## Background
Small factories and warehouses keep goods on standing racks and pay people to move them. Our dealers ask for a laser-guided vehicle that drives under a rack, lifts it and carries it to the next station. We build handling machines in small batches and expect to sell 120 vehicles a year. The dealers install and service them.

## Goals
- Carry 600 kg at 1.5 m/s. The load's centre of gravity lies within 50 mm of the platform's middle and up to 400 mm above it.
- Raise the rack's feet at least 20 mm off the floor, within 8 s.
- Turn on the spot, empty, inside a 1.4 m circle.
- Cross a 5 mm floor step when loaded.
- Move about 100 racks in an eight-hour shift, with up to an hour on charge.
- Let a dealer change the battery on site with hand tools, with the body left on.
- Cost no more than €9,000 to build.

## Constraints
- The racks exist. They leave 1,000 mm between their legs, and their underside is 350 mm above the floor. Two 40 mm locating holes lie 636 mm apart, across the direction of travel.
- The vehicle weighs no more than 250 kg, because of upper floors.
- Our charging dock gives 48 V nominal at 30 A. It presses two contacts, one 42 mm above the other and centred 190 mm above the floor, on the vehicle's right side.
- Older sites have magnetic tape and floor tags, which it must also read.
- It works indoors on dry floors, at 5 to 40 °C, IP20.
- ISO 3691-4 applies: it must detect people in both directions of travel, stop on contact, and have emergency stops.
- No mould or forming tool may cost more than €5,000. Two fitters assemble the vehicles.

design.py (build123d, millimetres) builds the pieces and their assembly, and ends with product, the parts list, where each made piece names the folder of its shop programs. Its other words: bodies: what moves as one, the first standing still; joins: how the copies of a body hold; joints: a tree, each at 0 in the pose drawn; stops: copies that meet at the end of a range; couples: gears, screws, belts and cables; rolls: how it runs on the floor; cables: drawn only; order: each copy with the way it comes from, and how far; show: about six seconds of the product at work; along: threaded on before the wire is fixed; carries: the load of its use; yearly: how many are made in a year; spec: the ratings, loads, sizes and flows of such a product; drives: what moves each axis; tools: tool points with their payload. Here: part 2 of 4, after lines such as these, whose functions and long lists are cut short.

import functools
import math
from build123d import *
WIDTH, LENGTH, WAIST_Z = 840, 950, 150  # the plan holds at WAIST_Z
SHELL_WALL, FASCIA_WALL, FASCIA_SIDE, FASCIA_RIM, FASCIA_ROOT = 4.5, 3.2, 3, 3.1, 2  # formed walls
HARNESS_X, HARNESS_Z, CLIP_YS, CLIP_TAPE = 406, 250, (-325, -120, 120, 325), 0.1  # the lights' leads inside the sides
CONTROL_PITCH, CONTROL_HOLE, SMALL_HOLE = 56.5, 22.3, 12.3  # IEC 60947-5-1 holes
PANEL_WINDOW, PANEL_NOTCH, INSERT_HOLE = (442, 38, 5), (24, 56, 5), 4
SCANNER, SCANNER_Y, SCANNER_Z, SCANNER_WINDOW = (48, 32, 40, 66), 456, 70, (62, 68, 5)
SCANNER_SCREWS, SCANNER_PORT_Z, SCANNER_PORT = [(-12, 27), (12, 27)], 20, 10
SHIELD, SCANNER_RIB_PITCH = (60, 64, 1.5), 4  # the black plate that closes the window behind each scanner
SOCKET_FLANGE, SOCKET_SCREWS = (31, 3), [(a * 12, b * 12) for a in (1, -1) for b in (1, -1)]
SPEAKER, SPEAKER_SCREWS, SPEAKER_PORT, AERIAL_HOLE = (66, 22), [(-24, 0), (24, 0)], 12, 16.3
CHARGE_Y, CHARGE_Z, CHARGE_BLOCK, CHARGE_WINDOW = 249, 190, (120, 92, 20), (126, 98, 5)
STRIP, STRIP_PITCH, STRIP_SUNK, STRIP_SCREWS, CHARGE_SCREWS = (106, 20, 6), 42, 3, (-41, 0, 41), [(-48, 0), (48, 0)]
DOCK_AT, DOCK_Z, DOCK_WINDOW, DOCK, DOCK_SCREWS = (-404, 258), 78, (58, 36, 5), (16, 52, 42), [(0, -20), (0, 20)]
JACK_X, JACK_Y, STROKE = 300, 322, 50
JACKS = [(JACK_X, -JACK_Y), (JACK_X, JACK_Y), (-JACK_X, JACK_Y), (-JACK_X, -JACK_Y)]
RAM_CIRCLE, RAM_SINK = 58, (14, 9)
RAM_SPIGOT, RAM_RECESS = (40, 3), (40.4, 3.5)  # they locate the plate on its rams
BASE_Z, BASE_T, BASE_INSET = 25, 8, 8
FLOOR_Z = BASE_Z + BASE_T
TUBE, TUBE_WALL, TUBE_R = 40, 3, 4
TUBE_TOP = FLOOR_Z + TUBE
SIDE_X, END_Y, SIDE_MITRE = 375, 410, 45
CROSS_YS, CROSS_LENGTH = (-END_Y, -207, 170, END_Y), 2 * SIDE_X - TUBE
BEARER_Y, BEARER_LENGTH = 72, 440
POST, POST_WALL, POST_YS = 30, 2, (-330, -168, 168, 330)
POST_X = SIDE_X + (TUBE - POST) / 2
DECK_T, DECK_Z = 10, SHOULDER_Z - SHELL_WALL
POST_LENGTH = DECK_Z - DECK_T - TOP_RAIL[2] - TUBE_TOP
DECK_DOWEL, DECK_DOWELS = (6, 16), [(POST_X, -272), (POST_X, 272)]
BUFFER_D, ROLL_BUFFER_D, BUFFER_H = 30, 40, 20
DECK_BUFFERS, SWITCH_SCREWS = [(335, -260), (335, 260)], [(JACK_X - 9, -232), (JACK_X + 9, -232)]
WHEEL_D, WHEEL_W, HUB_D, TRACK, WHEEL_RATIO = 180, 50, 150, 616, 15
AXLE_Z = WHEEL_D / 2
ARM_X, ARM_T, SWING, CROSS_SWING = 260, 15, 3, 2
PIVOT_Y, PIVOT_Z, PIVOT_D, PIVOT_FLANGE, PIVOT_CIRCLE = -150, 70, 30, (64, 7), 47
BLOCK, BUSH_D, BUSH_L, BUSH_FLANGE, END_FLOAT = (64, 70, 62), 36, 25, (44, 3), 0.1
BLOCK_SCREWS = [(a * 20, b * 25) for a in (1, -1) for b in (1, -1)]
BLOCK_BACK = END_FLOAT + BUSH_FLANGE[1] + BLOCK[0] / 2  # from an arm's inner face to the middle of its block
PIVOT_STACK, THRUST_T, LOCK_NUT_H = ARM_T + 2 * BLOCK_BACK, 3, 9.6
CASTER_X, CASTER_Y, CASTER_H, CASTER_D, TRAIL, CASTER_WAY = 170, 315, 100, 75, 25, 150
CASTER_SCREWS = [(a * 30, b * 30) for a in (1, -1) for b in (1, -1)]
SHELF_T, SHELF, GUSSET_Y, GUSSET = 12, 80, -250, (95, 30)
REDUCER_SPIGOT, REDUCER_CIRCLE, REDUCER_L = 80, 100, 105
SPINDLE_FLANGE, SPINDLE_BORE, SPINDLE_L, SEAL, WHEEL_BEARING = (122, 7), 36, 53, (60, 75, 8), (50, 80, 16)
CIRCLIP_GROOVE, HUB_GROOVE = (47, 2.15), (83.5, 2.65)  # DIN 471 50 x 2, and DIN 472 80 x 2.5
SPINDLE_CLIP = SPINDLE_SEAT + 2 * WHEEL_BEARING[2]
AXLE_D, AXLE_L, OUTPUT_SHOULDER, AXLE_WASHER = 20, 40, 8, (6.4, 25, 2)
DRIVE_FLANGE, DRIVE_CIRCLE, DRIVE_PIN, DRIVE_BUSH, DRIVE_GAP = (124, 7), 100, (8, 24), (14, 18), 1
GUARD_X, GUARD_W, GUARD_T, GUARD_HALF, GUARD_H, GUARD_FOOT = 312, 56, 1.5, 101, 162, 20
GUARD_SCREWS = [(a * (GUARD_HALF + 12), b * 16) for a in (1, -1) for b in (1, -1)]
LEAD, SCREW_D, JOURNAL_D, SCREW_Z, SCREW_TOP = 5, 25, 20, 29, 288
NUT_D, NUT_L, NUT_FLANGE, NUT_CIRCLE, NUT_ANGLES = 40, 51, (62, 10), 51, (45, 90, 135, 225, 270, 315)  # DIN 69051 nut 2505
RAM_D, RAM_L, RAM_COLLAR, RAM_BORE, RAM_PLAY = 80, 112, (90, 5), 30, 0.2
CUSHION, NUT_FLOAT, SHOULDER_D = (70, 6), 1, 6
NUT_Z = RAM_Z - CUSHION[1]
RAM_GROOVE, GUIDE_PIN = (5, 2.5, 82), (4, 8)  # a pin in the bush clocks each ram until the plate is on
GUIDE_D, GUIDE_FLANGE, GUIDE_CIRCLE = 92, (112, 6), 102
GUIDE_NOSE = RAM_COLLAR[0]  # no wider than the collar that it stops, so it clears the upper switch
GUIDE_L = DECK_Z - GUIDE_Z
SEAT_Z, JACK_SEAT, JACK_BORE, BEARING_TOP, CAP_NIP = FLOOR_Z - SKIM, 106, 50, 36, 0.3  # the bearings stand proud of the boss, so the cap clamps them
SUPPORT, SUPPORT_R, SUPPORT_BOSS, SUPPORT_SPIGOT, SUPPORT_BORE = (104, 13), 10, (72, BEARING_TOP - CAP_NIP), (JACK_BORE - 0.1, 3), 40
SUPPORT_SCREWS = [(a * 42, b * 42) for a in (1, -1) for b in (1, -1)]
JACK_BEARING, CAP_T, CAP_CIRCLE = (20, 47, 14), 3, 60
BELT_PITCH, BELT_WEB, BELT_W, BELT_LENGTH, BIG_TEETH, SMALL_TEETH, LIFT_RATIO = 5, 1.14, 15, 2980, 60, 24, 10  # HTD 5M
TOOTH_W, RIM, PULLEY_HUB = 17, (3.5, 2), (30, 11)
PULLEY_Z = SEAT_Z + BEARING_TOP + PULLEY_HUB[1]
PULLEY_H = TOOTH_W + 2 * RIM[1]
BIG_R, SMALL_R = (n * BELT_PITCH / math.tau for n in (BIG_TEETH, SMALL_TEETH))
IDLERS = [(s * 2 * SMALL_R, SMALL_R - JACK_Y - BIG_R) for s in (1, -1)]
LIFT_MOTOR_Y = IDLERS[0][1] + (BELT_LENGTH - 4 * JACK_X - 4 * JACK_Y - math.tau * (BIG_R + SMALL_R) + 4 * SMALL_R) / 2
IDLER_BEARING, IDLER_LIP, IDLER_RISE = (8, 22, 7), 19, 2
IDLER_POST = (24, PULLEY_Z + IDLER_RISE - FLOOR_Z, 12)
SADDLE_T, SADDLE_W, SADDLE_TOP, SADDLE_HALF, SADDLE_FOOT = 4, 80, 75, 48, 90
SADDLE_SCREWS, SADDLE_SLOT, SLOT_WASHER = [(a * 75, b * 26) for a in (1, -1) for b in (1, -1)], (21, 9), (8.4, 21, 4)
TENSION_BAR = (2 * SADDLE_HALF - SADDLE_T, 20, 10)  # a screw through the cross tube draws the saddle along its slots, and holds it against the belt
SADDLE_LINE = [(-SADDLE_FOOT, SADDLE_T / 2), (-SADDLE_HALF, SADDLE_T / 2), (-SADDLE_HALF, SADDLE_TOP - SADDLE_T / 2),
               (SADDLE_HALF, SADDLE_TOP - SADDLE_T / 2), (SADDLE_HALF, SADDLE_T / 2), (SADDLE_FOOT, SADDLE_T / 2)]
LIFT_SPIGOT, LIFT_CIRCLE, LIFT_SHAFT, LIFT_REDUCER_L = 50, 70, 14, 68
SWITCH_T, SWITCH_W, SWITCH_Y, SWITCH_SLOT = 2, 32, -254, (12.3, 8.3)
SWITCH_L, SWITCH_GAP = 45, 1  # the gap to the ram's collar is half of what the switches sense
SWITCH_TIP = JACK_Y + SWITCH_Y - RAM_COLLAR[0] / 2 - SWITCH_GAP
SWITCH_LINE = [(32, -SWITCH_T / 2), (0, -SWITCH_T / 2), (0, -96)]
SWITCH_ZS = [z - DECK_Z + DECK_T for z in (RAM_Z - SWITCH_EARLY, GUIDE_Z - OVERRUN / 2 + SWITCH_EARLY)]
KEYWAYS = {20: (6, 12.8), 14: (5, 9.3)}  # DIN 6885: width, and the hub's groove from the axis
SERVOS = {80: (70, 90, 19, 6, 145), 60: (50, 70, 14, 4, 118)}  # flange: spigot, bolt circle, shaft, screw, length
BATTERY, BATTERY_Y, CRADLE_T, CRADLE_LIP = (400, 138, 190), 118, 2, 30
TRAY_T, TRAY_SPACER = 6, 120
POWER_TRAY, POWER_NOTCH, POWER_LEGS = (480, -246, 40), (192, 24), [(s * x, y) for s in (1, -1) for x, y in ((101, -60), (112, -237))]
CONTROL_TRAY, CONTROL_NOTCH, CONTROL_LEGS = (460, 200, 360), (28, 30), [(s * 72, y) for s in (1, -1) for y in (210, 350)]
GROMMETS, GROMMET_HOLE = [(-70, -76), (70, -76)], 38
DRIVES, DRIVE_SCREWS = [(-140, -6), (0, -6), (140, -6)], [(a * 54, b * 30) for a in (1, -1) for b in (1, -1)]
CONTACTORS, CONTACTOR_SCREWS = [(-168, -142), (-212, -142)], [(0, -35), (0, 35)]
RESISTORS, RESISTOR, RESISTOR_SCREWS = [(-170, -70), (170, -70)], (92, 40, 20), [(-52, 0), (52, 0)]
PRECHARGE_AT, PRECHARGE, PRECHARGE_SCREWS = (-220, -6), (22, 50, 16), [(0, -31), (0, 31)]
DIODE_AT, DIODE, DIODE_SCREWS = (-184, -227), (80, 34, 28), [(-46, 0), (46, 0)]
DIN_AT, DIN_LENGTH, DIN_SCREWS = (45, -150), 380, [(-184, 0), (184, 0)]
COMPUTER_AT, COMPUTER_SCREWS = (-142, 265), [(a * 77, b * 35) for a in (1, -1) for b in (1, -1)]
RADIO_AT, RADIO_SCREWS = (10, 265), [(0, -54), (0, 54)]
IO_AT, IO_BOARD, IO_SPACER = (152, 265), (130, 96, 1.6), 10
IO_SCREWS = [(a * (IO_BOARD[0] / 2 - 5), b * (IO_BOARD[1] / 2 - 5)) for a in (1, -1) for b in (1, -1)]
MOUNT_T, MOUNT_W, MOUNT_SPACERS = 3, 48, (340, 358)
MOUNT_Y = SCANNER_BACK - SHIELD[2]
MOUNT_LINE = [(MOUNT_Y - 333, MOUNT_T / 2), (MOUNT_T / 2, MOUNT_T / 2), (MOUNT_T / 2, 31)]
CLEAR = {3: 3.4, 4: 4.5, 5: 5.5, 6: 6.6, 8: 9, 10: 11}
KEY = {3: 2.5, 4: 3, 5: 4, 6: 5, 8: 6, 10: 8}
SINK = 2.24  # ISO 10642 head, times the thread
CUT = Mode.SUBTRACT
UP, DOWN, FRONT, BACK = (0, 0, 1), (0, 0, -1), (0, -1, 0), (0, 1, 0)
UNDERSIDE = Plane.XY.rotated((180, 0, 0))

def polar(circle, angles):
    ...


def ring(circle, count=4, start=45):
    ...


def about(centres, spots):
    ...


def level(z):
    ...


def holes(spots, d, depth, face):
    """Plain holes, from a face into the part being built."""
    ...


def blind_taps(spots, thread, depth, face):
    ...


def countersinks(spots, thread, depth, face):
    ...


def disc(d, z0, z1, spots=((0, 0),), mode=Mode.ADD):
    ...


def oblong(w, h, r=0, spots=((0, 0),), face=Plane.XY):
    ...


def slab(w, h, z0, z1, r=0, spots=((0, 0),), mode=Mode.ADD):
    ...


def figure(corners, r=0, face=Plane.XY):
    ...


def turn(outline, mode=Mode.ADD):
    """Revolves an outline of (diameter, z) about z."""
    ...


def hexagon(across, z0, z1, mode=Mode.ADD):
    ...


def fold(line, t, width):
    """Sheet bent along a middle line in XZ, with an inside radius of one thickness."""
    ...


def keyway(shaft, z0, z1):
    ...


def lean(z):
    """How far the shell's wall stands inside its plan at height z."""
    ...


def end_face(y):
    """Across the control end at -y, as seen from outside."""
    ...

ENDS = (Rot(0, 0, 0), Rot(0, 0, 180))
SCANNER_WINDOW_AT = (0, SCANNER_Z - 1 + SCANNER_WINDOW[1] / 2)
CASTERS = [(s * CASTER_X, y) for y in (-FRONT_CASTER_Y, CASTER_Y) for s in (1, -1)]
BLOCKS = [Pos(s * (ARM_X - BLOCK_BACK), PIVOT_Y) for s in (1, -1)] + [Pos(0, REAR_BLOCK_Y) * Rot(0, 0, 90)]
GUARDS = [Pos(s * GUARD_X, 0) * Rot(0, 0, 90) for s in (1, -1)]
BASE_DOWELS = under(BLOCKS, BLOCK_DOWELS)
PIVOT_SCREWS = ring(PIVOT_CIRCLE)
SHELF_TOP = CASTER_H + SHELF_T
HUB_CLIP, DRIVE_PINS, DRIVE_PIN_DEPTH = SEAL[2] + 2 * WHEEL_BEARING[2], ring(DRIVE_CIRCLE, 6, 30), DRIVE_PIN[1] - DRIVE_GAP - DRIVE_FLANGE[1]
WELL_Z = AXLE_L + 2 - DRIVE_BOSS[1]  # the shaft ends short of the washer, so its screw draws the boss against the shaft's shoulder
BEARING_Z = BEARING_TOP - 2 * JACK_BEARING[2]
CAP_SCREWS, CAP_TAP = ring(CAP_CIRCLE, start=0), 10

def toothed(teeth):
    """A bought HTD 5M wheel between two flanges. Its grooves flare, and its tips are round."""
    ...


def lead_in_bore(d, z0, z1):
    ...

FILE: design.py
def make_screw_pulley():
    with BuildPart() as p:
        toothed(BIG_TEETH)
        disc(PULLEY_HUB[0], -PULLEY_HUB[1], 0)
        lead_in_bore(JOURNAL_D, -PULLEY_HUB[1], PULLEY_H)
        keyway(JOURNAL_D, -PULLEY_HUB[1], PULLEY_H)
    return p.part


def make_motor_pulley():
    with BuildPart() as p:
        toothed(SMALL_TEETH)
        lead_in_bore(LIFT_SHAFT, 0, PULLEY_H)
        keyway(LIFT_SHAFT, 0, PULLEY_H)
    return p.part


IDLER_SEAT, IDLER_DEPTH = IDLER_BEARING[1] - 0.01, IDLER_RISE + 2 * IDLER_BEARING[2]  # M7; the idler hangs on its lip
IDLER_INSIDE = [(IDLER_SEAT + 1, 0), (IDLER_SEAT, 0.5), (IDLER_SEAT, IDLER_DEPTH), (IDLER_LIP, IDLER_DEPTH), (IDLER_LIP, PULLEY_H)]


def make_idler():
    with BuildPart() as p:
        toothed(SMALL_TEETH)
        turn([(0, 0), *IDLER_INSIDE, (0, PULLEY_H)], CUT)
    return p.part


POST_OUTSIDE = [(IDLER_POST[2], IDLER_POST[1]), (IDLER_POST[2], IDLER_POST[1] - 3), (IDLER_POST[0], IDLER_POST[1] - 3), (IDLER_POST[0], 0)]
IDLER_POST_BORE = 8.2


def make_idler_post():
    with BuildPart() as p:
        turn(POST_OUTSIDE + [(IDLER_POST_BORE, 0), (IDLER_POST_BORE, IDLER_POST[1])])
    return p.part


def make_motor_saddle():
    with BuildPart() as p:
        fold(SADDLE_LINE, SADDLE_T, SADDLE_W)
        holes([(0, 0)], LIFT_SPIGOT + 0.3, SADDLE_T, level(SADDLE_TOP))
        holes(ring(LIFT_CIRCLE), CLEAR[5], SADDLE_T, level(SADDLE_TOP))
        with BuildSketch() as slots:
            with Locations(*SADDLE_SCREWS):
                SlotOverall(*SADDLE_SLOT, rotation=90)
        extrude(slots.sketch, SADDLE_T, mode=CUT)
    return p.part


def make_tension_bar():
    with BuildPart() as p:
        slab(*TENSION_BAR[:2], 0, TENSION_BAR[2])
        holes([(0, 0)], 6, TENSION_BAR[2], level(TENSION_BAR[2]))
    return p.part


RAM_TOP, RAM_SEAT = RAM_L + RAM_SPIGOT[1], NUT_L - NUT_FLANGE[1] - CUSHION[1] + 2
RAM_OUTSIDE = [(RAM_SPIGOT[0] - 2, RAM_TOP), (RAM_SPIGOT[0], RAM_TOP - 1), (RAM_SPIGOT[0], RAM_L), (RAM_D - RAM_PLAY - 2, RAM_L),
               (RAM_D - RAM_PLAY, RAM_L - 2), (RAM_D - RAM_PLAY, RAM_COLLAR[1]), RAM_COLLAR, (RAM_COLLAR[0], 0)]
RAM_INSIDE = [(NUT_D + NUT_FLOAT + 1, 0), (NUT_D + NUT_FLOAT, 0.5), (NUT_D + NUT_FLOAT, RAM_SEAT), (RAM_BORE, RAM_SEAT), (RAM_BORE, RAM_TOP)]
NUT_SCREWS, NUT_TAP, RAM_TAPS, RAM_TAP = polar(NUT_CIRCLE, NUT_ANGLES), 12, ring(RAM_CIRCLE), 17


def make_ram():
    width, depth, length = RAM_GROOVE
    with BuildPart() as p:
        turn(RAM_OUTSIDE + RAM_INSIDE)
        blind_taps(RAM_TAPS, 8, RAM_TAP, level(RAM_L))
        blind_taps(NUT_SCREWS, 5, NUT_TAP, UNDERSIDE)
        with BuildSketch(Plane.YZ.offset(RAM_D / 2)) as groove:
            with Locations((0, RAM_L)):
                SlotCenterToCenter(2 * length, width, rotation=90)
        extrude(groove.sketch, -depth, mode=CUT)
    return p.part


def make_nut_cushion():
    with BuildPart() as p:
        disc(CUSHION[0], 0, CUSHION[1])
        holes([(0, 0)], NUT_D, CUSHION[1], level(CUSHION[1]))
        holes(NUT_SCREWS, SHOULDER_D + 0.2, CUSHION[1], level(CUSHION[1]))
    return p.part


GUIDE_SEAT, GUIDE_FIT = GUIDE_L - DECK_T, GUIDE_D - 0.1
GUIDE_OUTSIDE = [(GUIDE_FIT - 2, GUIDE_L), (GUIDE_FIT, GUIDE_L - 1), (GUIDE_FIT, GUIDE_SEAT), (GUIDE_FLANGE[0], GUIDE_SEAT),
                 (GUIDE_FLANGE[0], GUIDE_SEAT - GUIDE_FLANGE[1]), (GUIDE_NOSE, GUIDE_SEAT - GUIDE_FLANGE[1]), (GUIDE_NOSE, 0)]
GUIDE_INSIDE = [(RAM_D + 2, 0), (RAM_D, 1), (RAM_D, GUIDE_L)]
GUIDE_SCREWS, GUIDE_PIN_HOLE = ring(GUIDE_CIRCLE, start=0), GUIDE_PIN[0] - 0.05
GUIDE_PIN_FACE = Plane((GUIDE_D / 2, 0, GUIDE_SEAT + DECK_T / 2), z_dir=(1, 0, 0))  # the deck's bore keeps the pin in


def make_guide_bush():
    with BuildPart() as p:
        turn(GUIDE_OUTSIDE + GUIDE_INSIDE)
        holes(GUIDE_SCREWS, CLEAR[4], GUIDE_FLANGE[1], level(GUIDE_SEAT))
        holes([(0, 0)], GUIDE_PIN_HOLE, GUIDE_PIN[1], GUIDE_PIN_FACE)
    return p.part


def make_switch_bracket():
    with BuildPart() as p:
        fold(SWITCH_LINE, SWITCH_T, SWITCH_W)
        holes([(y - SWITCH_Y, x - JACK_X) for x, y in SWITCH_SCREWS], CLEAR[4], SWITCH_T, level(0))
        with BuildSketch(Plane.YZ) as slots:
            with Locations(*[(0, z) for z in SWITCH_ZS]):
                SlotOverall(*SWITCH_SLOT, rotation=90)
        extrude(slots.sketch, SWITCH_T, both=True, mode=CUT)
    return p.part


# ================================================================ carriers of the electrics
def make_scanner_mount():
    rise = SCANNER_Z - TUBE_TOP
    with BuildPart() as p:
        fold(MOUNT_LINE, MOUNT_T, MOUNT_W)
        holes([(MOUNT_Y - y, 0) for y in MOUNT_SPACERS], CLEAR[5], MOUNT_T, level(MOUNT_T))
        holes(about([(0, rise)], SCANNER_SCREWS), CLEAR[3], MOUNT_T, Plane.YZ.offset(MOUNT_T))
        holes([(0, rise + SCANNER_PORT_Z)], SCANNER_PORT, MOUNT_T, Plane.YZ.offset(MOUNT_T))
    return p.part


def make_scanner_shield():
    """Its origin lies at the scanner's foot."""
    with BuildPart() as p:
        slab(*SHIELD[:2], 0, SHIELD[2], 4, [(0, SCANNER_WINDOW_AT[1] - SCANNER_Z)])
        holes(SCANNER_SCREWS, CLEAR[3], SHIELD[2], level(SHIELD[2]))
        holes([(0, SCANNER_PORT_Z)], SCANNER_PORT, SHIELD[2], level(SHIELD[2]))
    return p.part


POWER_UNITS = [  # piece, places, screws, and the thickness of its ears
    ("Servo drive", DRIVES, DRIVE_SCREWS, 3), ("Contactor", CONTACTORS, CONTACTOR_SCREWS, 3), ("Braking resistor", RESISTORS, RESISTOR_SCREWS, 3),
    ("Precharge resistor", [PRECHARGE_AT], PRECHARGE_SCREWS, 3), ("Charge diode", [DIODE_AT], DIODE_SCREWS, 3), ("Mounting rail", [DIN_AT], DIN_SCREWS, 1)]
POWER_TAPS = {4: [spot for _, spots, screws, _ in POWER_UNITS for spot in about(spots, screws)]}
CONTROL_TAPS = {4: about([COMPUTER_AT], COMPUTER_SCREWS) + about([RADIO_AT], RADIO_SCREWS), 3: about([IO_AT], IO_SCREWS)}


def tray(size, notch, legs, taps):
    """The notch in its outer edge lets a driver down to the screws below."""
    slab(size[0], size[2] - size[1], -TRAY_T, 0, 8, [(0, (size[1] + size[2]) / 2)])
    slab(notch[0], 2 * notch[1], -TRAY_T, 0, 8, [(0, max(size[1:], key=abs))], CUT)
    countersinks(legs, 6, TRAY_T, level(0))
    for thread, spots in taps.items():
        holes(spots, thread, TRAY_T, level(0))


def make_power_tray():
    with BuildPart() as p:
        tray(POWER_TRAY, POWER_NOTCH, POWER_LEGS, POWER_TAPS)
        holes(GROMMETS, GROMMET_HOLE, TRAY_T, level(0))
    return p.part


def make_control_tray():
    with BuildPart() as p:
        tray(CONTROL_TRAY, CONTROL_NOTCH, CONTROL_LEGS, CONTROL_TAPS)
    return p.part


def make_io_board():
    with BuildPart() as p:
        slab(*IO_BOARD[:2], 0, IO_BOARD[2])
        holes(IO_SCREWS, 3.2, IO_BOARD[2], level(IO_BOARD[2]))
    return p.part


STRIP_AT, CHARGE_SINK = [(0, STRIP_PITCH / 2), (0, -STRIP_PITCH / 2)], (13, 8)
STRIP_HOLES = [(x, 0) for x in STRIP_SCREWS]


def make_charge_block():
    w, h, t = CHARGE_BLOCK
    with BuildPart() as p:
        slab(w, h, 0, t, 3)
        slab(w, STRIP[1] + 0.4, t - STRIP_SUNK, t, 0, STRIP_AT, CUT)
        holes(about(STRIP_AT, STRIP_HOLES), CLEAR[5], t, level(t))
        holes(CHARGE_SCREWS, CLEAR[6], t, level(t))
        holes(CHARGE_SCREWS, *CHARGE_SINK, level(t))
    return p.part


def make_charge_strip():
    with BuildPart() as p:
        slab(*STRIP[:2], 0, STRIP[2])
        countersinks(STRIP_HOLES, 5, STRIP[2], level(STRIP[2]))
    return p.part


# ================================================================ standard parts
def shank(d, length):
    return [(d, 0.1 * d - length), (0.8 * d, -length), (0, -length)]


def make_cap_screw(d, length):
    head = {3: 5.5, 4: 7, 5: 8.5, 6: 10, 8: 13, 10: 16}[d]
    with BuildPart() as p:
        turn([(0, d), (head - 0.2 * d, d), (head, 0.9 * d), (head, 0), (d, 0), *shank(d, length)])
        hexagon(KEY[d], 0.45 * d, d, CUT)
    return p.part


def make_button_screw(d, length):
    with BuildPart() as p:
        turn([(0, 0.55 * d), (0.76 * d, 0.55 * d), (1.4 * d, 0.38 * d), (1.9 * d, 0.08 * d), (1.9 * d, 0), (d, 0), *shank(d, length)])
        hexagon(0.6 * d, 0.15 * d, d, CUT)
    return p.part


def make_sunk_screw(d, length):
    with BuildPart() as p:
        turn([(0, 0), (SINK * d, 0), (d, (1 - SINK) * d / 2), *shank(d, length)])
        hexagon(0.6 * d, -0.44 * d, 0, CUT)
    return p.part


SHOULDER_L, SHOULDER_THREAD = NUT_FLANGE[1] + CUSHION[1], 9.5


def make_shoulder_screw():
    with BuildPart() as p:
        turn([(0, 4.5), (9, 4.5), (10, 4), (10, 0), (SHOULDER_D, 0), (SHOULDER_D, -SHOULDER_L), (5, -SHOULDER_L), *shank(5, SHOULDER_L + SHOULDER_THREAD)])
        hexagon(3, 2, 4.5, CUT)
    return p.part


def make_dowel(d, length):
    with BuildPart() as p:
        disc(d, 0, length)
        chamfer(p.edges().filter_by(GeomType.CIRCLE), 0.1 * d)
    return p.part


def make_drive_bush():
    """Its collar lies between the drive flange and the hub."""
    (d, collar), t = DRIVE_BUSH, DRIVE_FLANGE[1]
    with BuildPart() as p:
        turn([(collar, -DRIVE_GAP), (collar, 0), (d, 0), (d, t - 0.5), (d - 1, t), (DRIVE_PIN[0], t), (DRIVE_PIN[0], -DRIVE_GAP)])
    return p.part


def make_tapping_screw():
    with BuildPart() as p:
        turn([(0, 2.4), (3.6, 2.4), (5.5, 1.3), (5.5, 0), (2.9, 0), (2.9, -7.2), (0.6, -9.5), (0, -9.5)])
    return p.part


def make_nut(d, across, height):
    with BuildPart() as p:
        hexagon(across, 0, height)
        disc(d, 0, height, mode=CUT)
    return p.part


def make_ring(bore, outside, height):
    with BuildPart() as p:
        disc(outside, 0, height)
        disc(bore, 0, height, mode=CUT)
    return p.part


def make_lock_nut():
    """Slotted for a hook spanner, with a nylon ring in its crown."""
    with BuildPart() as p:
        turn([(20, 0), (26, 0), (32, 1), (32, 6.6), (27, 6.6), (27, LOCK_NUT_H), (20, LOCK_NUT_H)])
        with PolarLocations(16, 4):
            Box(4, 5, 20, mode=CUT)
    return p.part


def make_insert():
    with BuildPart() as p:
        disc(INSERT_HOLE, -3, 0)
        disc(3, -3, 0, mode=CUT)
    return p.part


def make_tie_rod():
    with BuildPart() as p:
        disc(6, -260, 0)
    return p.part


def make_spacer(thread, length):
    with BuildPart() as p:
        hexagon({3: 5.5, 5: 8, 6: 10}[thread], 0, length)
        disc(thread, -min(8, 2 * thread), 0)
        disc(thread, length - 2.5 * thread, length, mode=CUT)
    return p.part


def make_key(shaft, length, tight=0):
    """Lies in its shaft's seat, on the +x side."""
    width, to = KEYWAYS[shaft]
    with BuildPart() as p:
        with BuildSketch(Plane.YZ.offset(to - 0.3 - width)):
            SlotOverall(length, width - tight, rotation=90)
        extrude(amount=width)
    return p.part


def key_seat(shaft, length, z):
    with Locations((0, 0, z)):
        add(make_key(shaft, length, 0.03), mode=CUT)  # P9


def race(size):
    return size[0] + 0.32 * (size[1] - size[0])


def make_inner_ring(size):
    return make_ring(size[0], race(size), size[2])


def make_outer_ring(size):
    """With its balls and seals, which lie a little inside its faces."""
    bore, outside, width = size
    land = outside - 0.28 * (outside - bore)
    with BuildPart() as p:
        turn([(race(size) + 0.06, 0.3), (land, 0.3), (land, 0), (outside, 0), (outside, width), (land, width), (land, width - 0.3), (race(size) + 0.06, width - 0.3)])
    return p.part


def make_lip_seal():
    bore, outside, width = SEAL
    with BuildPart() as p:
        turn([(bore, 0.5), (outside, 0), (outside, width - 0.5), (outside - 4, width - 0.5), (outside - 4, 2), (bore + 4, 2), (bore + 3, 5.5), (bore, 5.5)])
    return p.part


def make_circlip():
    with BuildPart() as p:
        disc(57, 0, 2)
        disc(CIRCLIP_GROOVE[0], 0, 2, mode=CUT)
        slab(12, 4, 0, 2, 0, [(26, 0)], CUT)
    return p.part


def make_hub_circlip():
    with BuildPart() as p:
        disc(HUB_GROOVE[0], 0, 2.5)
        disc(72, 0, 2.5, mode=CUT)
        slab(12, 14, 0, 2.5, 0, [(39, 0)], CUT)
    return p.part


def make_buffer(d):
    with BuildPart() as p:
        disc(d, 0, BUFFER_H)
        disc(6, -8, 0)
    return p.part


CLIP_EYE = WIDTH / 2 - SHELL_WALL - lean(HARNESS_Z) - CLIP_TAPE - HARNESS_X


def make_cable_clip():
    with BuildPart() as p:
        slab(19, 19, 0, 1.5, 2)
        slab(8, 7, 0, CLIP_EYE + 3.5)
        holes([(0, CLIP_EYE)], 4.4, 8, Plane.XZ.offset(4))
        slab(2.5, 7, CLIP_EYE, CLIP_EYE + 3.5, mode=CUT)
    return p.part


def make_grommet():
    d, t = GROMMET_HOLE, TRAY_T
    with BuildPart() as p:
        turn([(d - 6, 2), (d + 5, 2), (d + 5, 0), (d, 0), (d, -t), (d + 1.4, -t), (d - 2, -t - 3), (d - 6, -t - 3)])
    return p.part


# ================================================================ bought drive parts
BRAKE_L, ENCODER_L, SERVO_FLANGE = 30, 20, 8


def servo_shaft(size):
    return {80: 35, 60: 30}[size]


def servo_section(size, z0, z1):
    """The square body, with its corners relieved for the flange screws."""
    slab(size, size, z0, z1)
    slab(size * 0.42, size * 0.42, z0, z1, 5, ring(size * math.sqrt(2)), CUT)


def make_stator(size):
    spigot, circle, shaft, thread, length = SERVOS[size]
    back = BRAKE_L + ENCODER_L - length
    with BuildPart() as p:
        servo_section(size, back, -SERVO_FLANGE)
        slab(size, size, -SERVO_FLANGE, 0, 5)
        disc(spigot - 0.03, 0, 3)
        slab(12, 22, back + 4, back + 26, 2, [(size / 2 + 5, 0)])  # power plug
        disc(size * 0.55, back, -SERVO_FLANGE, mode=CUT)
        disc(shaft + 0.06, back, 3, mode=CUT)
        holes(ring(circle), CLEAR[thread], SERVO_FLANGE, level(0))
    return p.part


def make_rotor(size):
    shaft, length = SERVOS[size][2], SERVOS[size][4]
    with BuildPart() as p:
        disc(shaft, 8 - length, servo_shaft(size))
        disc(size * 0.55 - 1, BRAKE_L + ENCODER_L - length + 0.1, -SERVO_FLANGE - 0.1)
    return p.part


def make_brake(size):
    shaft, length = SERVOS[size][2], SERVOS[size][4]
    with BuildPart() as p:
        servo_section(size, ENCODER_L - length, BRAKE_L + ENCODER_L - length)
        slab(12, 14, ENCODER_L + 8 - length, BRAKE_L + ENCODER_L - 8 - length, 2, [(size / 2 + 5, 0)])  # brake plug
        disc(shaft + 0.06, -length, 0, mode=CUT)
    return p.part


def make_encoder(size):
    shaft, length = SERVOS[size][2], SERVOS[size][4]
    with BuildPart() as p:
        servo_section(size, -length, ENCODER_L - length)
        slab(12, 18, 2 - length, ENCODER_L - 2 - length, 2, [(size / 2 + 5, 0)])  # encoder plug
        disc(shaft + 4, 6 - length, 0, mode=CUT)
    return p.part


# motor flange: own flange, spigot, bolt circle, thread, length, shaft, shaft's end, key, key's middle
REDUCERS = {80: (90, REDUCER_SPIGOT, REDUCER_CIRCLE, 8, REDUCER_L, AXLE_D, OUTPUT_SHOULDER + AXLE_L, 36, 28), 60: (62, LIFT_SPIGOT, LIFT_CIRCLE, 5, LIFT_REDUCER_L, LIFT_SHAFT, 26, 14, 17)}
END_TAPS = {80: (6, 16), 60: (5, 12)}  # DIN 332 in the shaft's end: thread and depth


def collar_face(size):
    """The seat of the screw that draws the input's slit collar shut."""
    return Plane((size * 0.172, 5, 22 - REDUCERS[size][4]), x_dir=(1, 0, 0), z_dir=BACK)


def make_reducer_case(size):
    flange, spigot, circle, thread, length, shaft = REDUCERS[size][:6]
    with BuildPart() as p:
        slab(flange, flange, -10, 0, 4)
        disc(size, -length, 0)
        slab(size, size, -length, size * 0.35 - length, 5)
        disc(spigot - 0.03, 0, 3)
        disc(size - 14, 14 - length, -12, mode=CUT)
        disc(shaft + 10.06, -12, 3, mode=CUT)
        disc(size * 0.45 + 0.06, -length, -12, mode=CUT)
        disc(SERVOS[size][0], -length, 3.5 - length, mode=CUT)
        holes(ring(circle), thread, 10, level(0))
        holes(ring(SERVOS[size][1]), SERVOS[size][3], 14, level(-length).rotated((180, 0, 0)))
        holes([(0, 0)], 9, size, collar_face(size).offset(size))
    return p.part


def make_reducer_input(size):
    """Clamp hub and sun."""
    length = REDUCERS[size][4]
    with BuildPart() as p:
        disc(size * 0.45, 4 - length, servo_shaft(size) + 3 - length)
        disc(SERVOS[size][2], 4 - length, servo_shaft(size) + 1 - length, mode=CUT)
        slab(size, 1, 4 - length, servo_shaft(size) - length, 0, [(size / 2, 0)], CUT)
        holes([(0, 0)], 7.4, size, collar_face(size).offset(size))
        holes([(0, 0)], CLEAR[4], 5, collar_face(size))
        holes([(0, 0)], 4, size / 2, collar_face(size))
    return p.part


def make_reducer_output(size):
    """Planet carrier and keyed shaft."""
    length, shaft, end, key, middle = REDUCERS[size][4:]
    with BuildPart() as p:
        disc(size - 15, servo_shaft(size) + 3.1 - length, -12.1)
        disc(shaft + 10, -13, OUTPUT_SHOULDER)
        disc(shaft - 0.01, 0, end)
        key_seat(shaft, key, middle)
        holes([(0, 0)], *END_TAPS[size], level(end))
    return p.part


JACK_KEY_Z, SCREW_SHOULDER = PULLEY_Z + 4, PULLEY_Z + PULLEY_H
LOCK_NUT_Z = SEAT_Z + BEARING_Z
SCREW_RELIEF = (18.4, LOCK_NUT_Z - 0.5, LOCK_NUT_Z + 2)  # it reaches under the lower bearing, so the nut clamps the stack at any tolerance


def make_ball_screw():
    with BuildPart() as p:
        turn([(0, SCREW_Z), (JOURNAL_D - 2, SCREW_Z), (JOURNAL_D, SCREW_Z + 1), (JOURNAL_D, SCREW_SHOULDER), (SCREW_D, SCREW_SHOULDER), (SCREW_D, SCREW_TOP - 1), (SCREW_D - 2, SCREW_TOP), (0, SCREW_TOP)])
        d, z0, z1 = SCREW_RELIEF
        turn([(d, z0), (SCREW_D, z0), (SCREW_D, z1), (d, z1)], CUT)
        key_seat(JOURNAL_D, 25, JACK_KEY_Z)
    return p.part


def make_ball_nut():
    d, t = NUT_FLANGE
    with BuildPart() as p:
        disc(d, -t, 0)
        slab(48, d, -t, 0, mode=Mode.INTERSECT)
        disc(NUT_D - 0.04, 0, NUT_L - t)
        disc(SCREW_D + 0.06, -t, NUT_L, mode=CUT)
        holes(NUT_SCREWS, CLEAR[6], t, level(0))
    return p.part


def belt_loop(out):
    with BuildSketch() as s:
        RectangleRounded(2 * (JACK_X + BIG_R + out), 2 * (JACK_Y + BIG_R + out), BIG_R + out)
        with Locations((0, LIFT_MOTOR_Y)):
            Circle(SMALL_R - out, mode=CUT)
            Rectangle(2 * (SMALL_R - out), JACK_Y, align=(Align.CENTER, Align.MAX), mode=CUT)
        fillet([v for v in s.vertices() if abs(v.X) < BIG_R and v.Y < -JACK_Y], SMALL_R + out)
    return s.sketch


def make_belt():
    with BuildPart() as p:
        extrude(belt_loop(BELT_WEB / 2), BELT_W)
        extrude(belt_loop(-BELT_WEB / 2), BELT_W, mode=CUT)
    return p.part


CASTER_FORK, CASTER_WHEEL_W, CASTER_AXLE, CASTER_PLATE = 16, 22, 12, 8
SWIVEL_Z = CASTER_H - CASTER_PLATE


def make_caster_plate():
    with BuildPart() as p:
        slab(80, 80, SWIVEL_Z, CASTER_H, 8)
        disc(24, SWIVEL_Z - 6, SWIVEL_Z)  # king pin
        disc(40, SWIVEL_Z - 10, SWIVEL_Z - 6)  # lower race
        holes(CASTER_SCREWS, 8, CASTER_PLATE, level(CASTER_H))
    return p.part


def make_caster_fork():
    r = CASTER_D / 2
    with BuildPart() as p:
        disc(70, SWIVEL_Z - 14, SWIVEL_Z - 0.05)
        extrude(figure([(-26, SWIVEL_Z - 13), (TRAIL - 10, r - 12), (TRAIL + 12, r - 12), (TRAIL + 12, r + 8), (30, SWIVEL_Z - 13)], face=Plane.YZ), CASTER_FORK / 2, both=True)
        with Locations(Plane.YZ), Locations((TRAIL, r)):
            Cylinder(CASTER_AXLE / 2, CASTER_FORK + 2 * CASTER_WHEEL_W)
            for s in (1, -1):
                disc(20, s * (CASTER_FORK / 2 + CASTER_WHEEL_W - 1.5) - 1.5, s * (CASTER_FORK / 2 + CASTER_WHEEL_W - 1.5) + 1.5)
        disc(24.1, SWIVEL_Z - 6, SWIVEL_Z, mode=CUT)
        disc(40.1, SWIVEL_Z - 10.1, SWIVEL_Z - 5.95, mode=CUT)
    return p.part


def make_caster_wheel():
    with BuildPart() as p:
        disc(CASTER_D, 0.1, CASTER_WHEEL_W)
        fillet(p.edges().filter_by(GeomType.CIRCLE), 3)
        disc(CASTER_AXLE + 0.06, 0, CASTER_WHEEL_W, mode=CUT)
        disc(24, CASTER_WHEEL_W - 3.1, CASTER_WHEEL_W, mode=CUT)
    return p.part

# ================================================================ bought electrics
BATTERY_POLES, BATTERY_PORT = [(-165, -45), (-125, -45)], (165, -45)


def make_battery():
    w, d, h = BATTERY
    with BuildPart() as p:
        slab(w, d, 0, h, 6)
        slab(24, 24, h, h + 16, 3, BATTERY_POLES)  # shrouded poles
        disc(16, h, h + 14, [BATTERY_PORT])  # plug of its management board: CAN and the key's contact
    return p.part


def make_servo_drive():
    with BuildPart() as p:
        slab(118, 80, 0, 3, 3)
        slab(96, 80, 3, 30, 2)
        slab(84, 14, 30, 42, 0, [(0, -28), (0, 28)])  # motor, encoder, control and resistor plugs in front, supply and CAN behind
        holes(DRIVE_SCREWS, CLEAR[4], 3, level(3))
    return p.part


def make_contactor():
    with BuildPart() as p:
        slab(38, 82, 0, 3, 3)
        slab(38, 58, 3, 50, 4)
        slab(20, 16, 50, 62, 3, [(0, -18), (0, 18)])  # shrouded studs
        holes(CONTACTOR_SCREWS, CLEAR[4], 3, level(3))
    return p.part


def make_cased_unit(size, screws):
    """A resistor or diode in an aluminium case, which sheds its heat into the tray."""
    (w, d, h), (x, y) = size, screws[1]
    with BuildPart() as p:
        slab(w, d, 0, h, 2)
        slab(2 * x + 11, 2 * y + 11, 0, 3, 3)
        holes(screws, CLEAR[4], 3, level(3))
    return p.part


DIN_H = 7.5  # EN 60715, 35 x 7.5


def make_din_rail():
    half = [(13.5, 0), (13.5, DIN_H - 1), (17.5, DIN_H - 1), (17.5, DIN_H), (12.5, DIN_H), (12.5, 1)]
    with BuildPart() as p:
        extrude(figure(half + [(-y, z) for y, z in half[::-1]], face=Plane.YZ), DIN_LENGTH / 2, both=True)
        holes(DIN_SCREWS, CLEAR[4], 1, level(1))
    return p.part


def make_rail_unit(width, depth, height):
    """A housing with stepped terminal ends and two catches for the mounting rail."""
    with BuildPart() as p:
        slab(width, depth, DIN_H, DIN_H + height - 14, 1)
        slab(width, depth - 44, DIN_H, DIN_H + height, 1)
        for s in (1, -1):
            extrude(figure([(s * y, z) for y, z in ((17.6, DIN_H), (17.6, DIN_H - 1.05), (16.9, DIN_H - 1.05), (18, 3), (20, 3), (20, DIN_H))], face=Plane.YZ), width / 2 - 2, both=True)
    return p.part


RAIL_UNITS = {  # x, then width, depth and height
    "Charge fuse": (-122, (18, 78, 60)),
    "Main breaker": (-94, (36, 90, 72)),
    "Power distributor": (-42, (66, 88, 50)),
    "Control fuse": (-4, (8, 72, 56)),
    "Logic fuse": (5, (8, 72, 56)),
    "Converter": (34, (40, 112, 100)),
    "Brake relay": (66, (18, 90, 70)),
    "Safety relay": (110, (67.5, 100, 110)),
    "Edge relay": (156, (22.5, 84, 90)),
    "Harness socket": (196, (56, 84, 52)),
}


def make_computer():
    with BuildPart() as p:
        slab(166, 100, 0, 2, 3)
        slab(140, 106, 0, 40, 3)
        slab(3, 106, 40, 50, 0, [(x, 0) for x in range(-63, 64, 9)])  # fins
        holes(COMPUTER_SCREWS, CLEAR[4], 2, level(2))
    return p.part


def make_radio():
    with BuildPart() as p:
        slab(40, 120, 0, 2, 3)
        slab(76, 96, 0, 27, 3)
        holes(RADIO_SCREWS, CLEAR[4], 2, level(2))
    return p.part


def make_floor_sensor(size, screws):
    w, d, h = size
    with BuildPart() as p:
        slab(w, d, -BASE_T, h - BASE_T, 3)
        slab(2 * screws[1][0] + 14, 16, 0, 3, 3)
        holes(screws, CLEAR[4], 3, level(3))
    return p.part


def make_dock_sensor():
    with BuildPart() as p:
        slab(*DOCK[:2], 0, DOCK[2], 2)
        holes(DOCK_SCREWS, CLEAR[4], DOCK[2], level(DOCK[2]))
    return p.part


def make_limit_switch():
    with BuildPart() as p:
        disc(8, SWITCH_TIP - SWITCH_L, SWITCH_TIP)
    return p.part


def make_scanner(ribbed=False):
    """The one at the rear has cooling ribs round its base."""
    side, base, head, height = SCANNER
    with BuildPart() as p:
        slab(side, side, 0, base, 6)
        chamfer(p.edges().group_by(Axis.Z)[-1], 1.5)
        turn([(0, base), (head + 2, base), (head + 2, base + 4), (head, base + 5), (head - 1, height - 8), (head, height - 7), (head, height - 2), (head - 4, height), (0, height)])
        extrude(oblong(18, 12, 2, [(0, base / 2)], end_face(side / 2)), -0.5, mode=CUT)  # window of its status lamps
        if ribbed:
            ribs = [k * SCANNER_RIB_PITCH for k in range(-4, 5)]
            slab(3, 2, 3, base, 0, [(s * side / 2, y) for s in (1, -1) for y in ribs], CUT)
            slab(2, 3, 3, base, 0, [(x, -side / 2) for x in ribs if abs(x) > 10], CUT)
        holes(SCANNER_SCREWS, 3, 7, Plane((0, side / 2, 0), x_dir=(-1, 0, 0), z_dir=BACK))
    return p.part


LEGEND_T = 1


def barrel(thread=22, length=42):
    """What a panel control has behind the panel: its thread, then its contacts."""
    disc(thread, -14, LEGEND_T)
    disc(thread - 2, -length, 0)


def make_legend_holder():
    with BuildPart() as p:
        disc(30, 0, LEGEND_T)
        slab(30, 22, 0, LEGEND_T, 0, [(0, 11)])
        slab(30, 12, 0, 2.5, 2, [(0, 22)])
        slab(22, 9, 1.5, 2.5, 0, [(0, 21.5)], CUT)
        disc(CONTROL_HOLE, 0, 3, mode=CUT)
    return p.part


def make_legend_card():
    with BuildPart() as p:
        slab(22, 9, 1.5, 2.3, 0, [(0, 21.5)])
    return p.part


def make_button_body():
    with BuildPart() as p:
        barrel()
        turn([(0, LEGEND_T), (29, LEGEND_T), (29, 10), (27.5, 11.5), (22.4, 11.5), (22.4, 6), (0, 6)])
    return p.part


def make_button_cap():
    with BuildPart() as p:
        disc(22.2, 6, 11.5)
        chamfer(p.edges().group_by(Axis.Z)[-1], 0.6)
    return p.part


def make_stop_body():
    with BuildPart() as p:
        barrel()
        turn([(0, LEGEND_T), (29, LEGEND_T), (29, 7), (24, 10), (0, 10)])
    return p.part


def make_stop_head():
    with BuildPart() as p:
        turn([(0, 10), (19, 10), (19, 14), (31, 16), (31, 25), (0, 25)])
        fillet(p.edges().group_by(Axis.Z)[-1], 4)
    return p.part


def make_selector():
    with BuildPart() as p:
        barrel()
        turn([(0, LEGEND_T), (25, LEGEND_T), (25, 3), (22, 4.5), (17, 4.5), (17, 6), (0, 6)])
        slab(4, 16, 6, 12, 1.5)
    return p.part


def make_key_switch():
    with BuildPart() as p:
        barrel()
        turn([(0, LEGEND_T), (25, LEGEND_T), (25, 3), (22, 4.5), (15, 4.5), (15, 5.5), (0, 5.5)])
        slab(7, 2, -12, 6, mode=CUT)
    return p.part


KEY_EYE, KEY_RING = 20, 13


def make_door_key():
    """Its blade points to -z; the eye is in the moulded bow."""
    with BuildPart() as p:
        slab(7, 2, -12, 9)
        extrude(oblong(19, 18, 6, [(0, KEY_EYE - 5)], Plane.XZ), 1.5, both=True)
        holes([(0, KEY_EYE)], 4, 4, Plane.XZ.offset(2))
    return p.part


def make_key_ring():
    with BuildPart() as p:
        Torus(KEY_RING / 2, 0.6)
    return p.part


def make_small_button():
    with BuildPart() as p:
        disc(12, -20, 0)
        turn([(0, 0), (18, 0), (18, 1.5), (15, 3), (11, 3), (11, 2.4), (10, 2.4), (10, 3.6), (0, 3.6)])
    return p.part


def make_blank_plug():
    with BuildPart() as p:
        turn([(0, -9), (12, -9), (12, 0), (15, 0), (15, 1), (12, 2), (0, 2)])
    return p.part


def make_speaker():
    side, depth = SPEAKER
    with BuildPart() as p:
        slab(side, side, 0, depth, 4)
        chamfer(p.edges().group_by(Axis.Z)[-1], 1.5)
        for y in range(-25, 26, 5):
            slab(2 * math.sqrt(29**2 - y * y), 2.4, depth - 2, depth, 0, [(0, y)], CUT)
        holes(SPEAKER_SCREWS, 4, 9, UNDERSIDE)
    return p.part


def make_aerial():
    with BuildPart() as p:
        disc(48, 0, 15)
        fillet(p.edges().group_by(Axis.Z)[-1], 3)
        disc(16, -14, 0)
    return p.part


def make_service_socket():
    """With the wire that keeps its cap."""
    side, t = SOCKET_FLANGE
    with BuildPart() as p:
        slab(side, side, 0, t, 3)
        disc(22, -24, 8)
        holes(SOCKET_SCREWS, 3.2, t, level(t))
        with BuildLine(Plane.XZ) as wire:
            FilletPolyline((-8, 20), (-8, 29), (-25, 29), (-25, t / 2), (1 - side / 2, t / 2), radius=8)
        with BuildSketch(Plane((-8, 0, 20))):
            Circle(0.7)
        sweep(path=wire.line)
    return p.part


def make_socket_cap():
    with BuildPart() as p:
        disc(28, 3, 20)
        chamfer(p.edges().group_by(Axis.Z)[-1], 2)
        disc(22, 3, 8, mode=CUT)
        with PolarLocations(14.8, 12):
            Cylinder(1.6, 40, mode=CUT)
    return p.part


# ================================================================ where each copy sits, and the step that puts it there
# Screws in tapped metal go in with medium threadlocker, and the nuts on screws have nylon rings.
PLACES, BODIES, JOINS, JOINTS, COUPLES, STOPS, DRIVEN = {}, {"frame": []}, [], [], [], [], []


def at(point, way=UP, across=None):
    return Plane(point, z_dir=way, x_dir=across).location


def on(face, spots, z=0):
    face = face.location if isinstance(face, Plane) else face
    return [face * Pos(x, y, z) for x, y in spots]


FLIP = Rot(180, 0, 0)
FLOOR = level(FLOOR_Z).location


def put(piece, places, body="frame"):
    names = []
    for place in places if isinstance(places, list) else [places]:
        PLACES.setdefault(piece, []).append(place)
        names.append(f"{piece}-{len(PLACES[piece])}")
    BODIES.setdefault(body, []).extend(names)
    return names


def way_of(place, sign=1):
    return [round(sign * v, 6) for v in Plane(place).z_dir]


def step(steps, names, way=UP, travel=320, **more):
    steps.append({"put": names, "from": list(way), "travel": travel, **more})
    return names


def fit(steps, piece, places, body="frame", way=1, travel=320, **more):
    """Puts copies on along their own z (way 1 or -1), or from a given side."""
    first = places[0] if isinstance(places, list) else places
    return step(steps, put(piece, places, body), way_of(first, way) if way in (1, -1) else way, travel, **more)


def group(steps, name, inner, way=UP, travel=320):
    steps.append({"group": name, "steps": inner})
    step(steps, ["@" + name], way, travel)


def join(names, others, how):
    JOINS.extend([a, b, how] for a in names for b in others)


def hinge(name, on_body, point, axis, **more):
    JOINTS.append({"name": name, "type": "hinge", "on": on_body, "moves": name, "at": list(point), "axis": list(axis), **more})


def bearing(steps, piece, place, inner_body, outer_body, way=1):
    return step(steps, put(piece + " inner ring", place, inner_body) + put(piece + " outer ring", place, outer_body), way_of(place, way), 150)


def gearmotor(steps, kind, size, face, body, output_body, rotor_body):
    """A reducer with its face on the given plane, and the servo behind it."""
    back = face * Pos(0, 0, -REDUCERS[size][4])
    inner = []
    reducer = step(inner, put(kind + " reducer", face, body) + put(kind + " reducer input", face, rotor_body) + put(kind + " reducer output", face, output_body))
    servo = step(inner, [n for part in ("stator", "brake", "encoder") for n in put(f"{kind} {part}", back, body)] + put(kind + " rotor", back, rotor_body), way_of(face, -1), 60)
    fit(inner, "Cap screw M4x12", face * collar_face(size).location, rotor_body, travel=60)
    fit(inner, {80: "Cap screw M6x20", 60: "Cap screw M4x20"}[size], on(back * FLIP, ring(SERVOS[size][1]), SERVO_FLANGE), body, travel=160)
    key = fit(inner, {80: "Key 6x36", 60: "Key 5x14"}[size], face * Pos(0, 0, REDUCERS[size][8]), output_body, list(Plane(face).x_dir), 60)
    join([servo[3]], [reducer[1]], "clamp")
    join(key, [reducer[2]], "press")
    group(steps, rotor_body + " gearmotor", inner, way_of(face, -1), 80)
    return reducer, servo


def caster(steps, k, body):
    x, y = CASTERS[k]
    swivel, wheels = f"caster {k + 1} swivel", f"caster {k + 1} wheels"
    axle = (x, y + TRAIL, CASTER_D / 2)
    tyres = put("Caster wheel", [at((x + s * CASTER_FORK / 2, *axle[1:]), (s, 0, 0)) for s in (1, -1)], wheels)
    step(steps, put("Caster plate", Pos(x, y), body) + put("Caster fork", Pos(x, y), swivel) + tyres, DOWN, 120)
    fit(steps, "Cap screw M8x20", on(Pos(x, y, SHELF_TOP), CASTER_SCREWS), body, travel=80)
    hinge(swivel, body, (x, y, SWIVEL_Z), UP)
    hinge(wheels, swivel, axle, (1, 0, 0))
    ROLLING.append([wheels, tyres[0]])


def pivot(steps, body, face, block):
    """Pin, block and lock nut. The face is the arm's outer one, on the pivot's axis."""
    fit(steps, "Pivot pin", face, body, travel=120)
    fit(steps, "Sunk screw M6x20", on(face, PIVOT_SCREWS, PIVOT_FLANGE[1]), body, travel=60)
    middle, inner = face * Pos(0, 0, -ARM_T - BLOCK_BACK), []
    housing = fit(inner, "Pivot block", block)
    for side in (middle, middle * FLIP):
        join(fit(inner, "Pivot bush", side * Pos(0, 0, BLOCK[0] / 2), travel=40), housing, "press")
    group(steps, body + " block", inner, way_of(face, -1), 100)
    end = face * Pos(0, 0, -PIVOT_STACK) * FLIP
    fit(steps, "Washer M20", end, body, travel=30)
    fit(steps, "Lock nut", end * Pos(0, 0, THRUST_T), body, travel=30)


def build_frame(steps):
    base = fit(steps, "Base plate", Pos(0, 0, BASE_Z))
    z, rails = FLOOR_Z + TUBE / 2, []
    cross = fit(steps, "Cross tube", [at((0, y, z), (1, 0, 0), UP) for y in CROSS_YS], way=UP)
    bearer = fit(steps, "Bearer", at((0, BEARER_Y, z), (1, 0, 0), UP), way=UP)
    join(cross + bearer, base, "weld")  # MIG stitch fillets, which vent the tubes and keep clear of the jacks' feet; the beads are left off
    for s in (1, -1):
        side = fit(steps, "Side tube", at((s * SIDE_X, 0, z), BACK, (s, 0, 0)), way=UP)
        posts = fit(steps, "Post", [Pos(s * POST_X, y, TUBE_TOP + POST_LENGTH / 2) for y in POST_YS])
        join(base + cross + posts, side, "weld")
        if s < 0:
            join(fit(steps, "Charge bar", CHARGE_FACE.location), posts[2:], "weld")
        rails += fit(steps, "Top rail", Rot(0, 0, 90 - 90 * s) * Pos(POST_X, 0, TUBE_TOP + POST_LENGTH))
        join(rails[-1:], posts, "weld")
    join(fit(steps, "Battery cradle", Pos(0, BATTERY_Y, TUBE_TOP) * Rot(0, 0, 90)), [cross[2], *bearer], "weld")
    join(fit(steps, "Dock seat", FLOOR * Pos(*DOCK_AT)), base, "weld")
    for end, way in zip(ENDS, (FRONT, BACK)):
        join(fit(steps, "Bumper beam", end, way=way, travel=500), base, "weld")
    join(fit(steps, "Dowel 8x20", on(level(BASE_Z), BASE_DOWELS), travel=40), base, "press")
    for end, rail in zip(ENDS, rails):
        join(fit(steps, "Dowel 6x16", on(end, DECK_DOWELS, DECK_Z - DECK_T - DECK_DOWEL[1] / 2), travel=40), [rail], "press")


def build_rocker(steps, s, name, buffers):
    body, wheel, rotor, out = name + " rocker", name + " wheel", name + " rotor", (s, 0, 0)
    axle = lambda x: at((s * x, 0, AXLE_Z), out, FRONT)
    inner, k = [], (1 - s) // 2
    arm = fit(inner, "Rocker arm", at((s * (ARM_X + ARM_T / 2) - ARM_T / 2, 0, 0), (1, 0, 0), BACK), body)
    shelf = fit(inner, "Rocker shelf", Pos(0, 0, CASTER_H) if s > 0 else Pos(0, 0, SHELF_TOP) * Rot(0, 180, 0), body, (-s, 0, 0), 60)
    gusset = fit(inner, "Gusset", at((s * ARM_X, GUSSET_Y - s * SHELF_T / 2, SHELF_TOP), (0, s, 0), (-s, 0, 0)), body, UP, 60)
    join(shelf + gusset, arm, "weld")
    join(gusset, shelf, "weld")
    caster(inner, k, body)
    pivot(inner, body, at((s * (ARM_X + ARM_T), PIVOT_Y, PIVOT_Z), out, FRONT), FLOOR * BLOCKS[k])
    reducer, servo = gearmotor(inner, "Wheel", 80, axle(ARM_X), body, wheel, rotor)
    root = axle(ARM_X + ARM_T)
    spindle = fit(inner, "Spindle", root, body, travel=80)
    fit(inner, "Sunk screw M8x30", on(root, ring(REDUCER_CIRCLE), SPINDLE_FLANGE[1]), body, travel=80)
    rim, wheel_steps = axle((TRACK - WHEEL_W) / 2), []
    hub = fit(wheel_steps, "Wheel hub", rim, wheel)
    tyre = put("Tyre", rim, wheel)
    wheel_steps.append({"put": tyre, "in_place": "poured"})  # it is moulded on its hub
    join(tyre, hub, "overmould")
    join(fit(wheel_steps, "Lip seal", rim, wheel, -1, 30), hub, "press")
    for n in range(2):
        rings = bearing(wheel_steps, "Wheel bearing", rim * Pos(0, 0, SEAL[2] + n * WHEEL_BEARING[2]), body, wheel)
        join(rings[1:], hub, "press")
    join(fit(wheel_steps, "Hub circlip", rim * Pos(0, 0, HUB_CLIP), wheel, travel=30), hub, "snap")
    join(fit(wheel_steps, "Dowel 8x24", on(rim, DRIVE_PINS, WHEEL_W - DRIVE_PIN_DEPTH), wheel, travel=30), hub, "press")
    group(inner, wheel, wheel_steps, out, 80)
    join(fit(inner, "Circlip", root * Pos(0, 0, SPINDLE_CLIP), body, travel=30), spindle, "snap")
    face = rim * Pos(0, 0, WHEEL_W + DRIVE_GAP)
    fit(inner, "Drive bush", on(face, DRIVE_PINS), wheel, travel=30)
    fit(inner, "Drive flange", face, wheel, travel=90)
    fit(inner, "Axle washer", face * Pos(0, 0, WELL_Z), wheel, travel=50)
    fit(inner, "Cap screw M6x16", face * Pos(0, 0, WELL_Z + AXLE_WASHER[2]), wheel, travel=60)  # with thread-locking compound; the key takes the torque
    group(steps, body, inner)
    fit(steps, "Cap screw M8x70", on(FLOOR * BLOCKS[k], BLOCK_SCREWS, BLOCK[2]))
    fit(steps, "Wheel guard", FLOOR * GUARDS[k])
    fit(steps, "Button screw M4x8", on(FLOOR * GUARDS[k], GUARD_SCREWS, GUARD_T))
    hinge(body, "frame", (s * ARM_X, PIVOT_Y, PIVOT_Z), (1, 0, 0), range=[-SWING, SWING], holds_by="load")  # the floor sets its angle
    hinge(wheel, body, (s * TRACK / 2, 0, AXLE_Z), (1, 0, 0))
    hinge(rotor, body, (s * (ARM_X - REDUCER_L), 0, AXLE_Z), (1, 0, 0))
    STOPS.extend({"joint": body, "at": a, "between": [*arm, buffer]} for a, buffer in zip((SWING, -SWING), buffers))
    COUPLES.append({"follows": rotor, "drive": wheel, "ratio": WHEEL_RATIO, "between": reducer[1:], "unit": True})
    # 2.39 N m x 15 x 0.9; the drive gives twice the rated current. 955 deg/s is 1.5 m/s
    DRIVEN.append({"joint": wheel, "by": [servo[0], servo[3]], "rated": 32, "peak": 64, "speed": 955, "brake": True})
    ROLLING.append([wheel, *tyre])


def build_cross_arm(steps, buffers):
    body, inner, back = "cross arm", [], CASTER_Y + ARM_T / 2
    arm = fit(inner, "Cross arm", at((0, back, 0), FRONT, (1, 0, 0)), body)
    join(fit(inner, "Caster pad", on(level(CASTER_H), CASTERS[2:]), body, DOWN, 80), arm, "weld")
    for k in (2, 3):
        caster(inner, k, body)
    block = FLOOR * BLOCKS[2]
    pivot(inner, body, at((0, back, PIVOT_Z), BACK, (1, 0, 0)), block)
    group(steps, body, inner)
    fit(steps, "Cap screw M8x70", on(block, BLOCK_SCREWS, BLOCK[2]))
    hinge(body, "frame", (0, CASTER_Y, PIVOT_Z), BACK, range=[-CROSS_SWING, CROSS_SWING], holds_by="load")  # the floor sets its angle
    STOPS.extend({"joint": body, "at": a, "between": [*arm, buffer]} for a, buffer in zip((CROSS_SWING, -CROSS_SWING), buffers))


def facing_in(k):
    """On jack k, with x toward the vehicle's middle."""
    return Pos(*JACKS[k]) * Rot(0, 0, 135 + 90 * k)


def build_jack(steps, k):
    body, here, inner, support_steps = f"screw {k + 1}", Pos(*JACKS[k]), [], []
    seat, nut = here * Pos(0, 0, SEAT_Z), facing_in(k) * Pos(0, 0, NUT_Z)
    screw = step(inner, put("Ball screw", here, body) + put("Ball nut", nut, "lift"))
    fit(inner, "Nut cushion", nut, "lift", travel=120)
    fit(inner, "Ram", nut * Pos(0, 0, CUSHION[1]), "lift", travel=120)
    fit(inner, "Shoulder screw", [place * FLIP for place in on(nut, NUT_SCREWS, -NUT_FLANGE[1])], "lift", travel=180)
    join(fit(inner, "Key 6x25", here * Pos(0, 0, JACK_KEY_Z), body, (1, 0, 0), 30), screw[:1], "press")
    fit(inner, "Screw pulley", here * Pos(0, 0, PULLEY_Z), body, -1, 80)
    fit(support_steps, "Screw support", seat)
    for n in range(2):
        rings = bearing(support_steps, "Screw bearing", seat * Pos(0, 0, BEARING_Z + n * JACK_BEARING[2]), body, "frame")
        join(rings[:1], screw[:1], "press")
    fit(support_steps, "Bearing cap", seat * Pos(0, 0, BEARING_TOP), travel=30)
    fit(support_steps, "Button screw M4x10", on(seat, CAP_SCREWS, BEARING_TOP + CAP_T), travel=30)
    group(inner, f"support {k + 1}", support_steps, DOWN, 60)
    fit(inner, "Lock nut", here * Pos(0, 0, LOCK_NUT_Z) * FLIP, body, travel=30)
    group(steps, f"jack {k + 1}", inner)
    fit(steps, "Cap screw M8x20", on(seat, SUPPORT_SCREWS, SUPPORT[1]))
    hinge(body, "frame", (*JACKS[k], LOCK_NUT_Z + JACK_BEARING[2]), UP)
    COUPLES.append({"follows": body, "drive": "lift", "ratio": -360 / LEAD, "between": screw, "unit": True})


def build_lift_drive(steps):
    for k, spot in enumerate(IDLERS):
        body, here, inner = f"idler {k + 1}", Pos(*spot, PULLEY_Z), []
        fit(steps, "Idler post", Pos(*spot, FLOOR_Z))
        idler = fit(inner, "Idler", here, body)
        for n in (1, 0):
            join(bearing(inner, "Idler bearing", here * Pos(0, 0, IDLER_RISE + n * IDLER_BEARING[2]), "frame", body, -1)[1:], idler, "press")
        group(steps, body, inner)
        fit(steps, "Cap screw M8x70", here * Pos(0, 0, IDLER_DEPTH))
        hinge(body, "frame", (*spot, PULLEY_Z + IDLER_RISE + IDLER_BEARING[2]), UP)
        COUPLES.append({"follows": body, "drive": "screw 1", "between": [*idler, "Screw pulley-1"], "belt": "Belt-1"})
    foot, inner = Pos(0, LIFT_MOTOR_Y, FLOOR_Z), []
    face = at((0, LIFT_MOTOR_Y, FLOOR_Z + SADDLE_TOP), DOWN, BACK)
    saddle = fit(inner, "Motor saddle", foot)
    join(fit(inner, "Tension bar", at((0, LIFT_MOTOR_Y + SADDLE_W / 2, FLOOR_Z + TUBE / 2), FRONT, (1, 0, 0)), way=-1, travel=30), saddle, "weld")
    reducer, servo = gearmotor(inner, "Lift", 60, face, "frame", "lift pulley", "lift rotor")
    fit(inner, "Button screw M5x12", on(face, ring(LIFT_CIRCLE), SADDLE_T), travel=90)
    pulley = fit(inner, "Motor pulley", Pos(0, LIFT_MOTOR_Y, PULLEY_Z) * Rot(0, 0, 90), "lift pulley", -1, 70)
    end = Pos(0, LIFT_MOTOR_Y, PULLEY_Z) * FLIP
    fit(inner, "End washer", end, "lift pulley", travel=60)
    fit(inner, "Button screw M5x12", end * Pos(0, 0, 1.5), "lift pulley", travel=60)
    group(steps, "lift drive", inner)
    # The endless belt is dropped slack over the four rams, which are levelled to a tooth (0.08 mm), and laid round the motor's pulley last
    steps.append({"put": put("Belt", Pos(0, 0, PULLEY_Z + RIM[1] + 0.5)), "in_place": "wound"})
    behind = at((0, CROSS_YS[1] + TUBE / 2, FLOOR_Z + TUBE / 2), BACK)
    fit(steps, "Washer M6", behind, travel=30)
    fit(steps, "Cap screw M6x70", behind * Pos(0, 0, 1.6), travel=80)
    fit(steps, "Slot washer", on(foot, SADDLE_SCREWS, SADDLE_T))
    fit(steps, "Cap screw M8x16", on(foot, SADDLE_SCREWS, SADDLE_T + SLOT_WASHER[2]))
    hinge("lift pulley", "frame", (0, LIFT_MOTOR_Y, FLOOR_Z + SADDLE_TOP), UP)
    hinge("lift rotor", "frame", (0, LIFT_MOTOR_Y, FLOOR_Z + SADDLE_TOP + LIFT_REDUCER_L), UP)
    COUPLES.append({"follows": "lift pulley", "drive": "screw 1", "between": [*pulley, "Screw pulley-1"], "belt": "Belt-1", "crossed": True})
    COUPLES.append({"follows": "lift rotor", "drive": "lift pulley", "ratio": LIFT_RATIO, "between": reducer[1:], "unit": True})
    # 3,000 rpm / 25 x 5 mm is 10 mm/s, a safe speed for the gap that closes under the plate. The motor could give 30 kN; the drive's current limit sets the force
    DRIVEN.append({"joint": "lift", "by": [servo[0], servo[3]], "rated": 7500, "peak": 10000, "speed": 10, "brake": True})
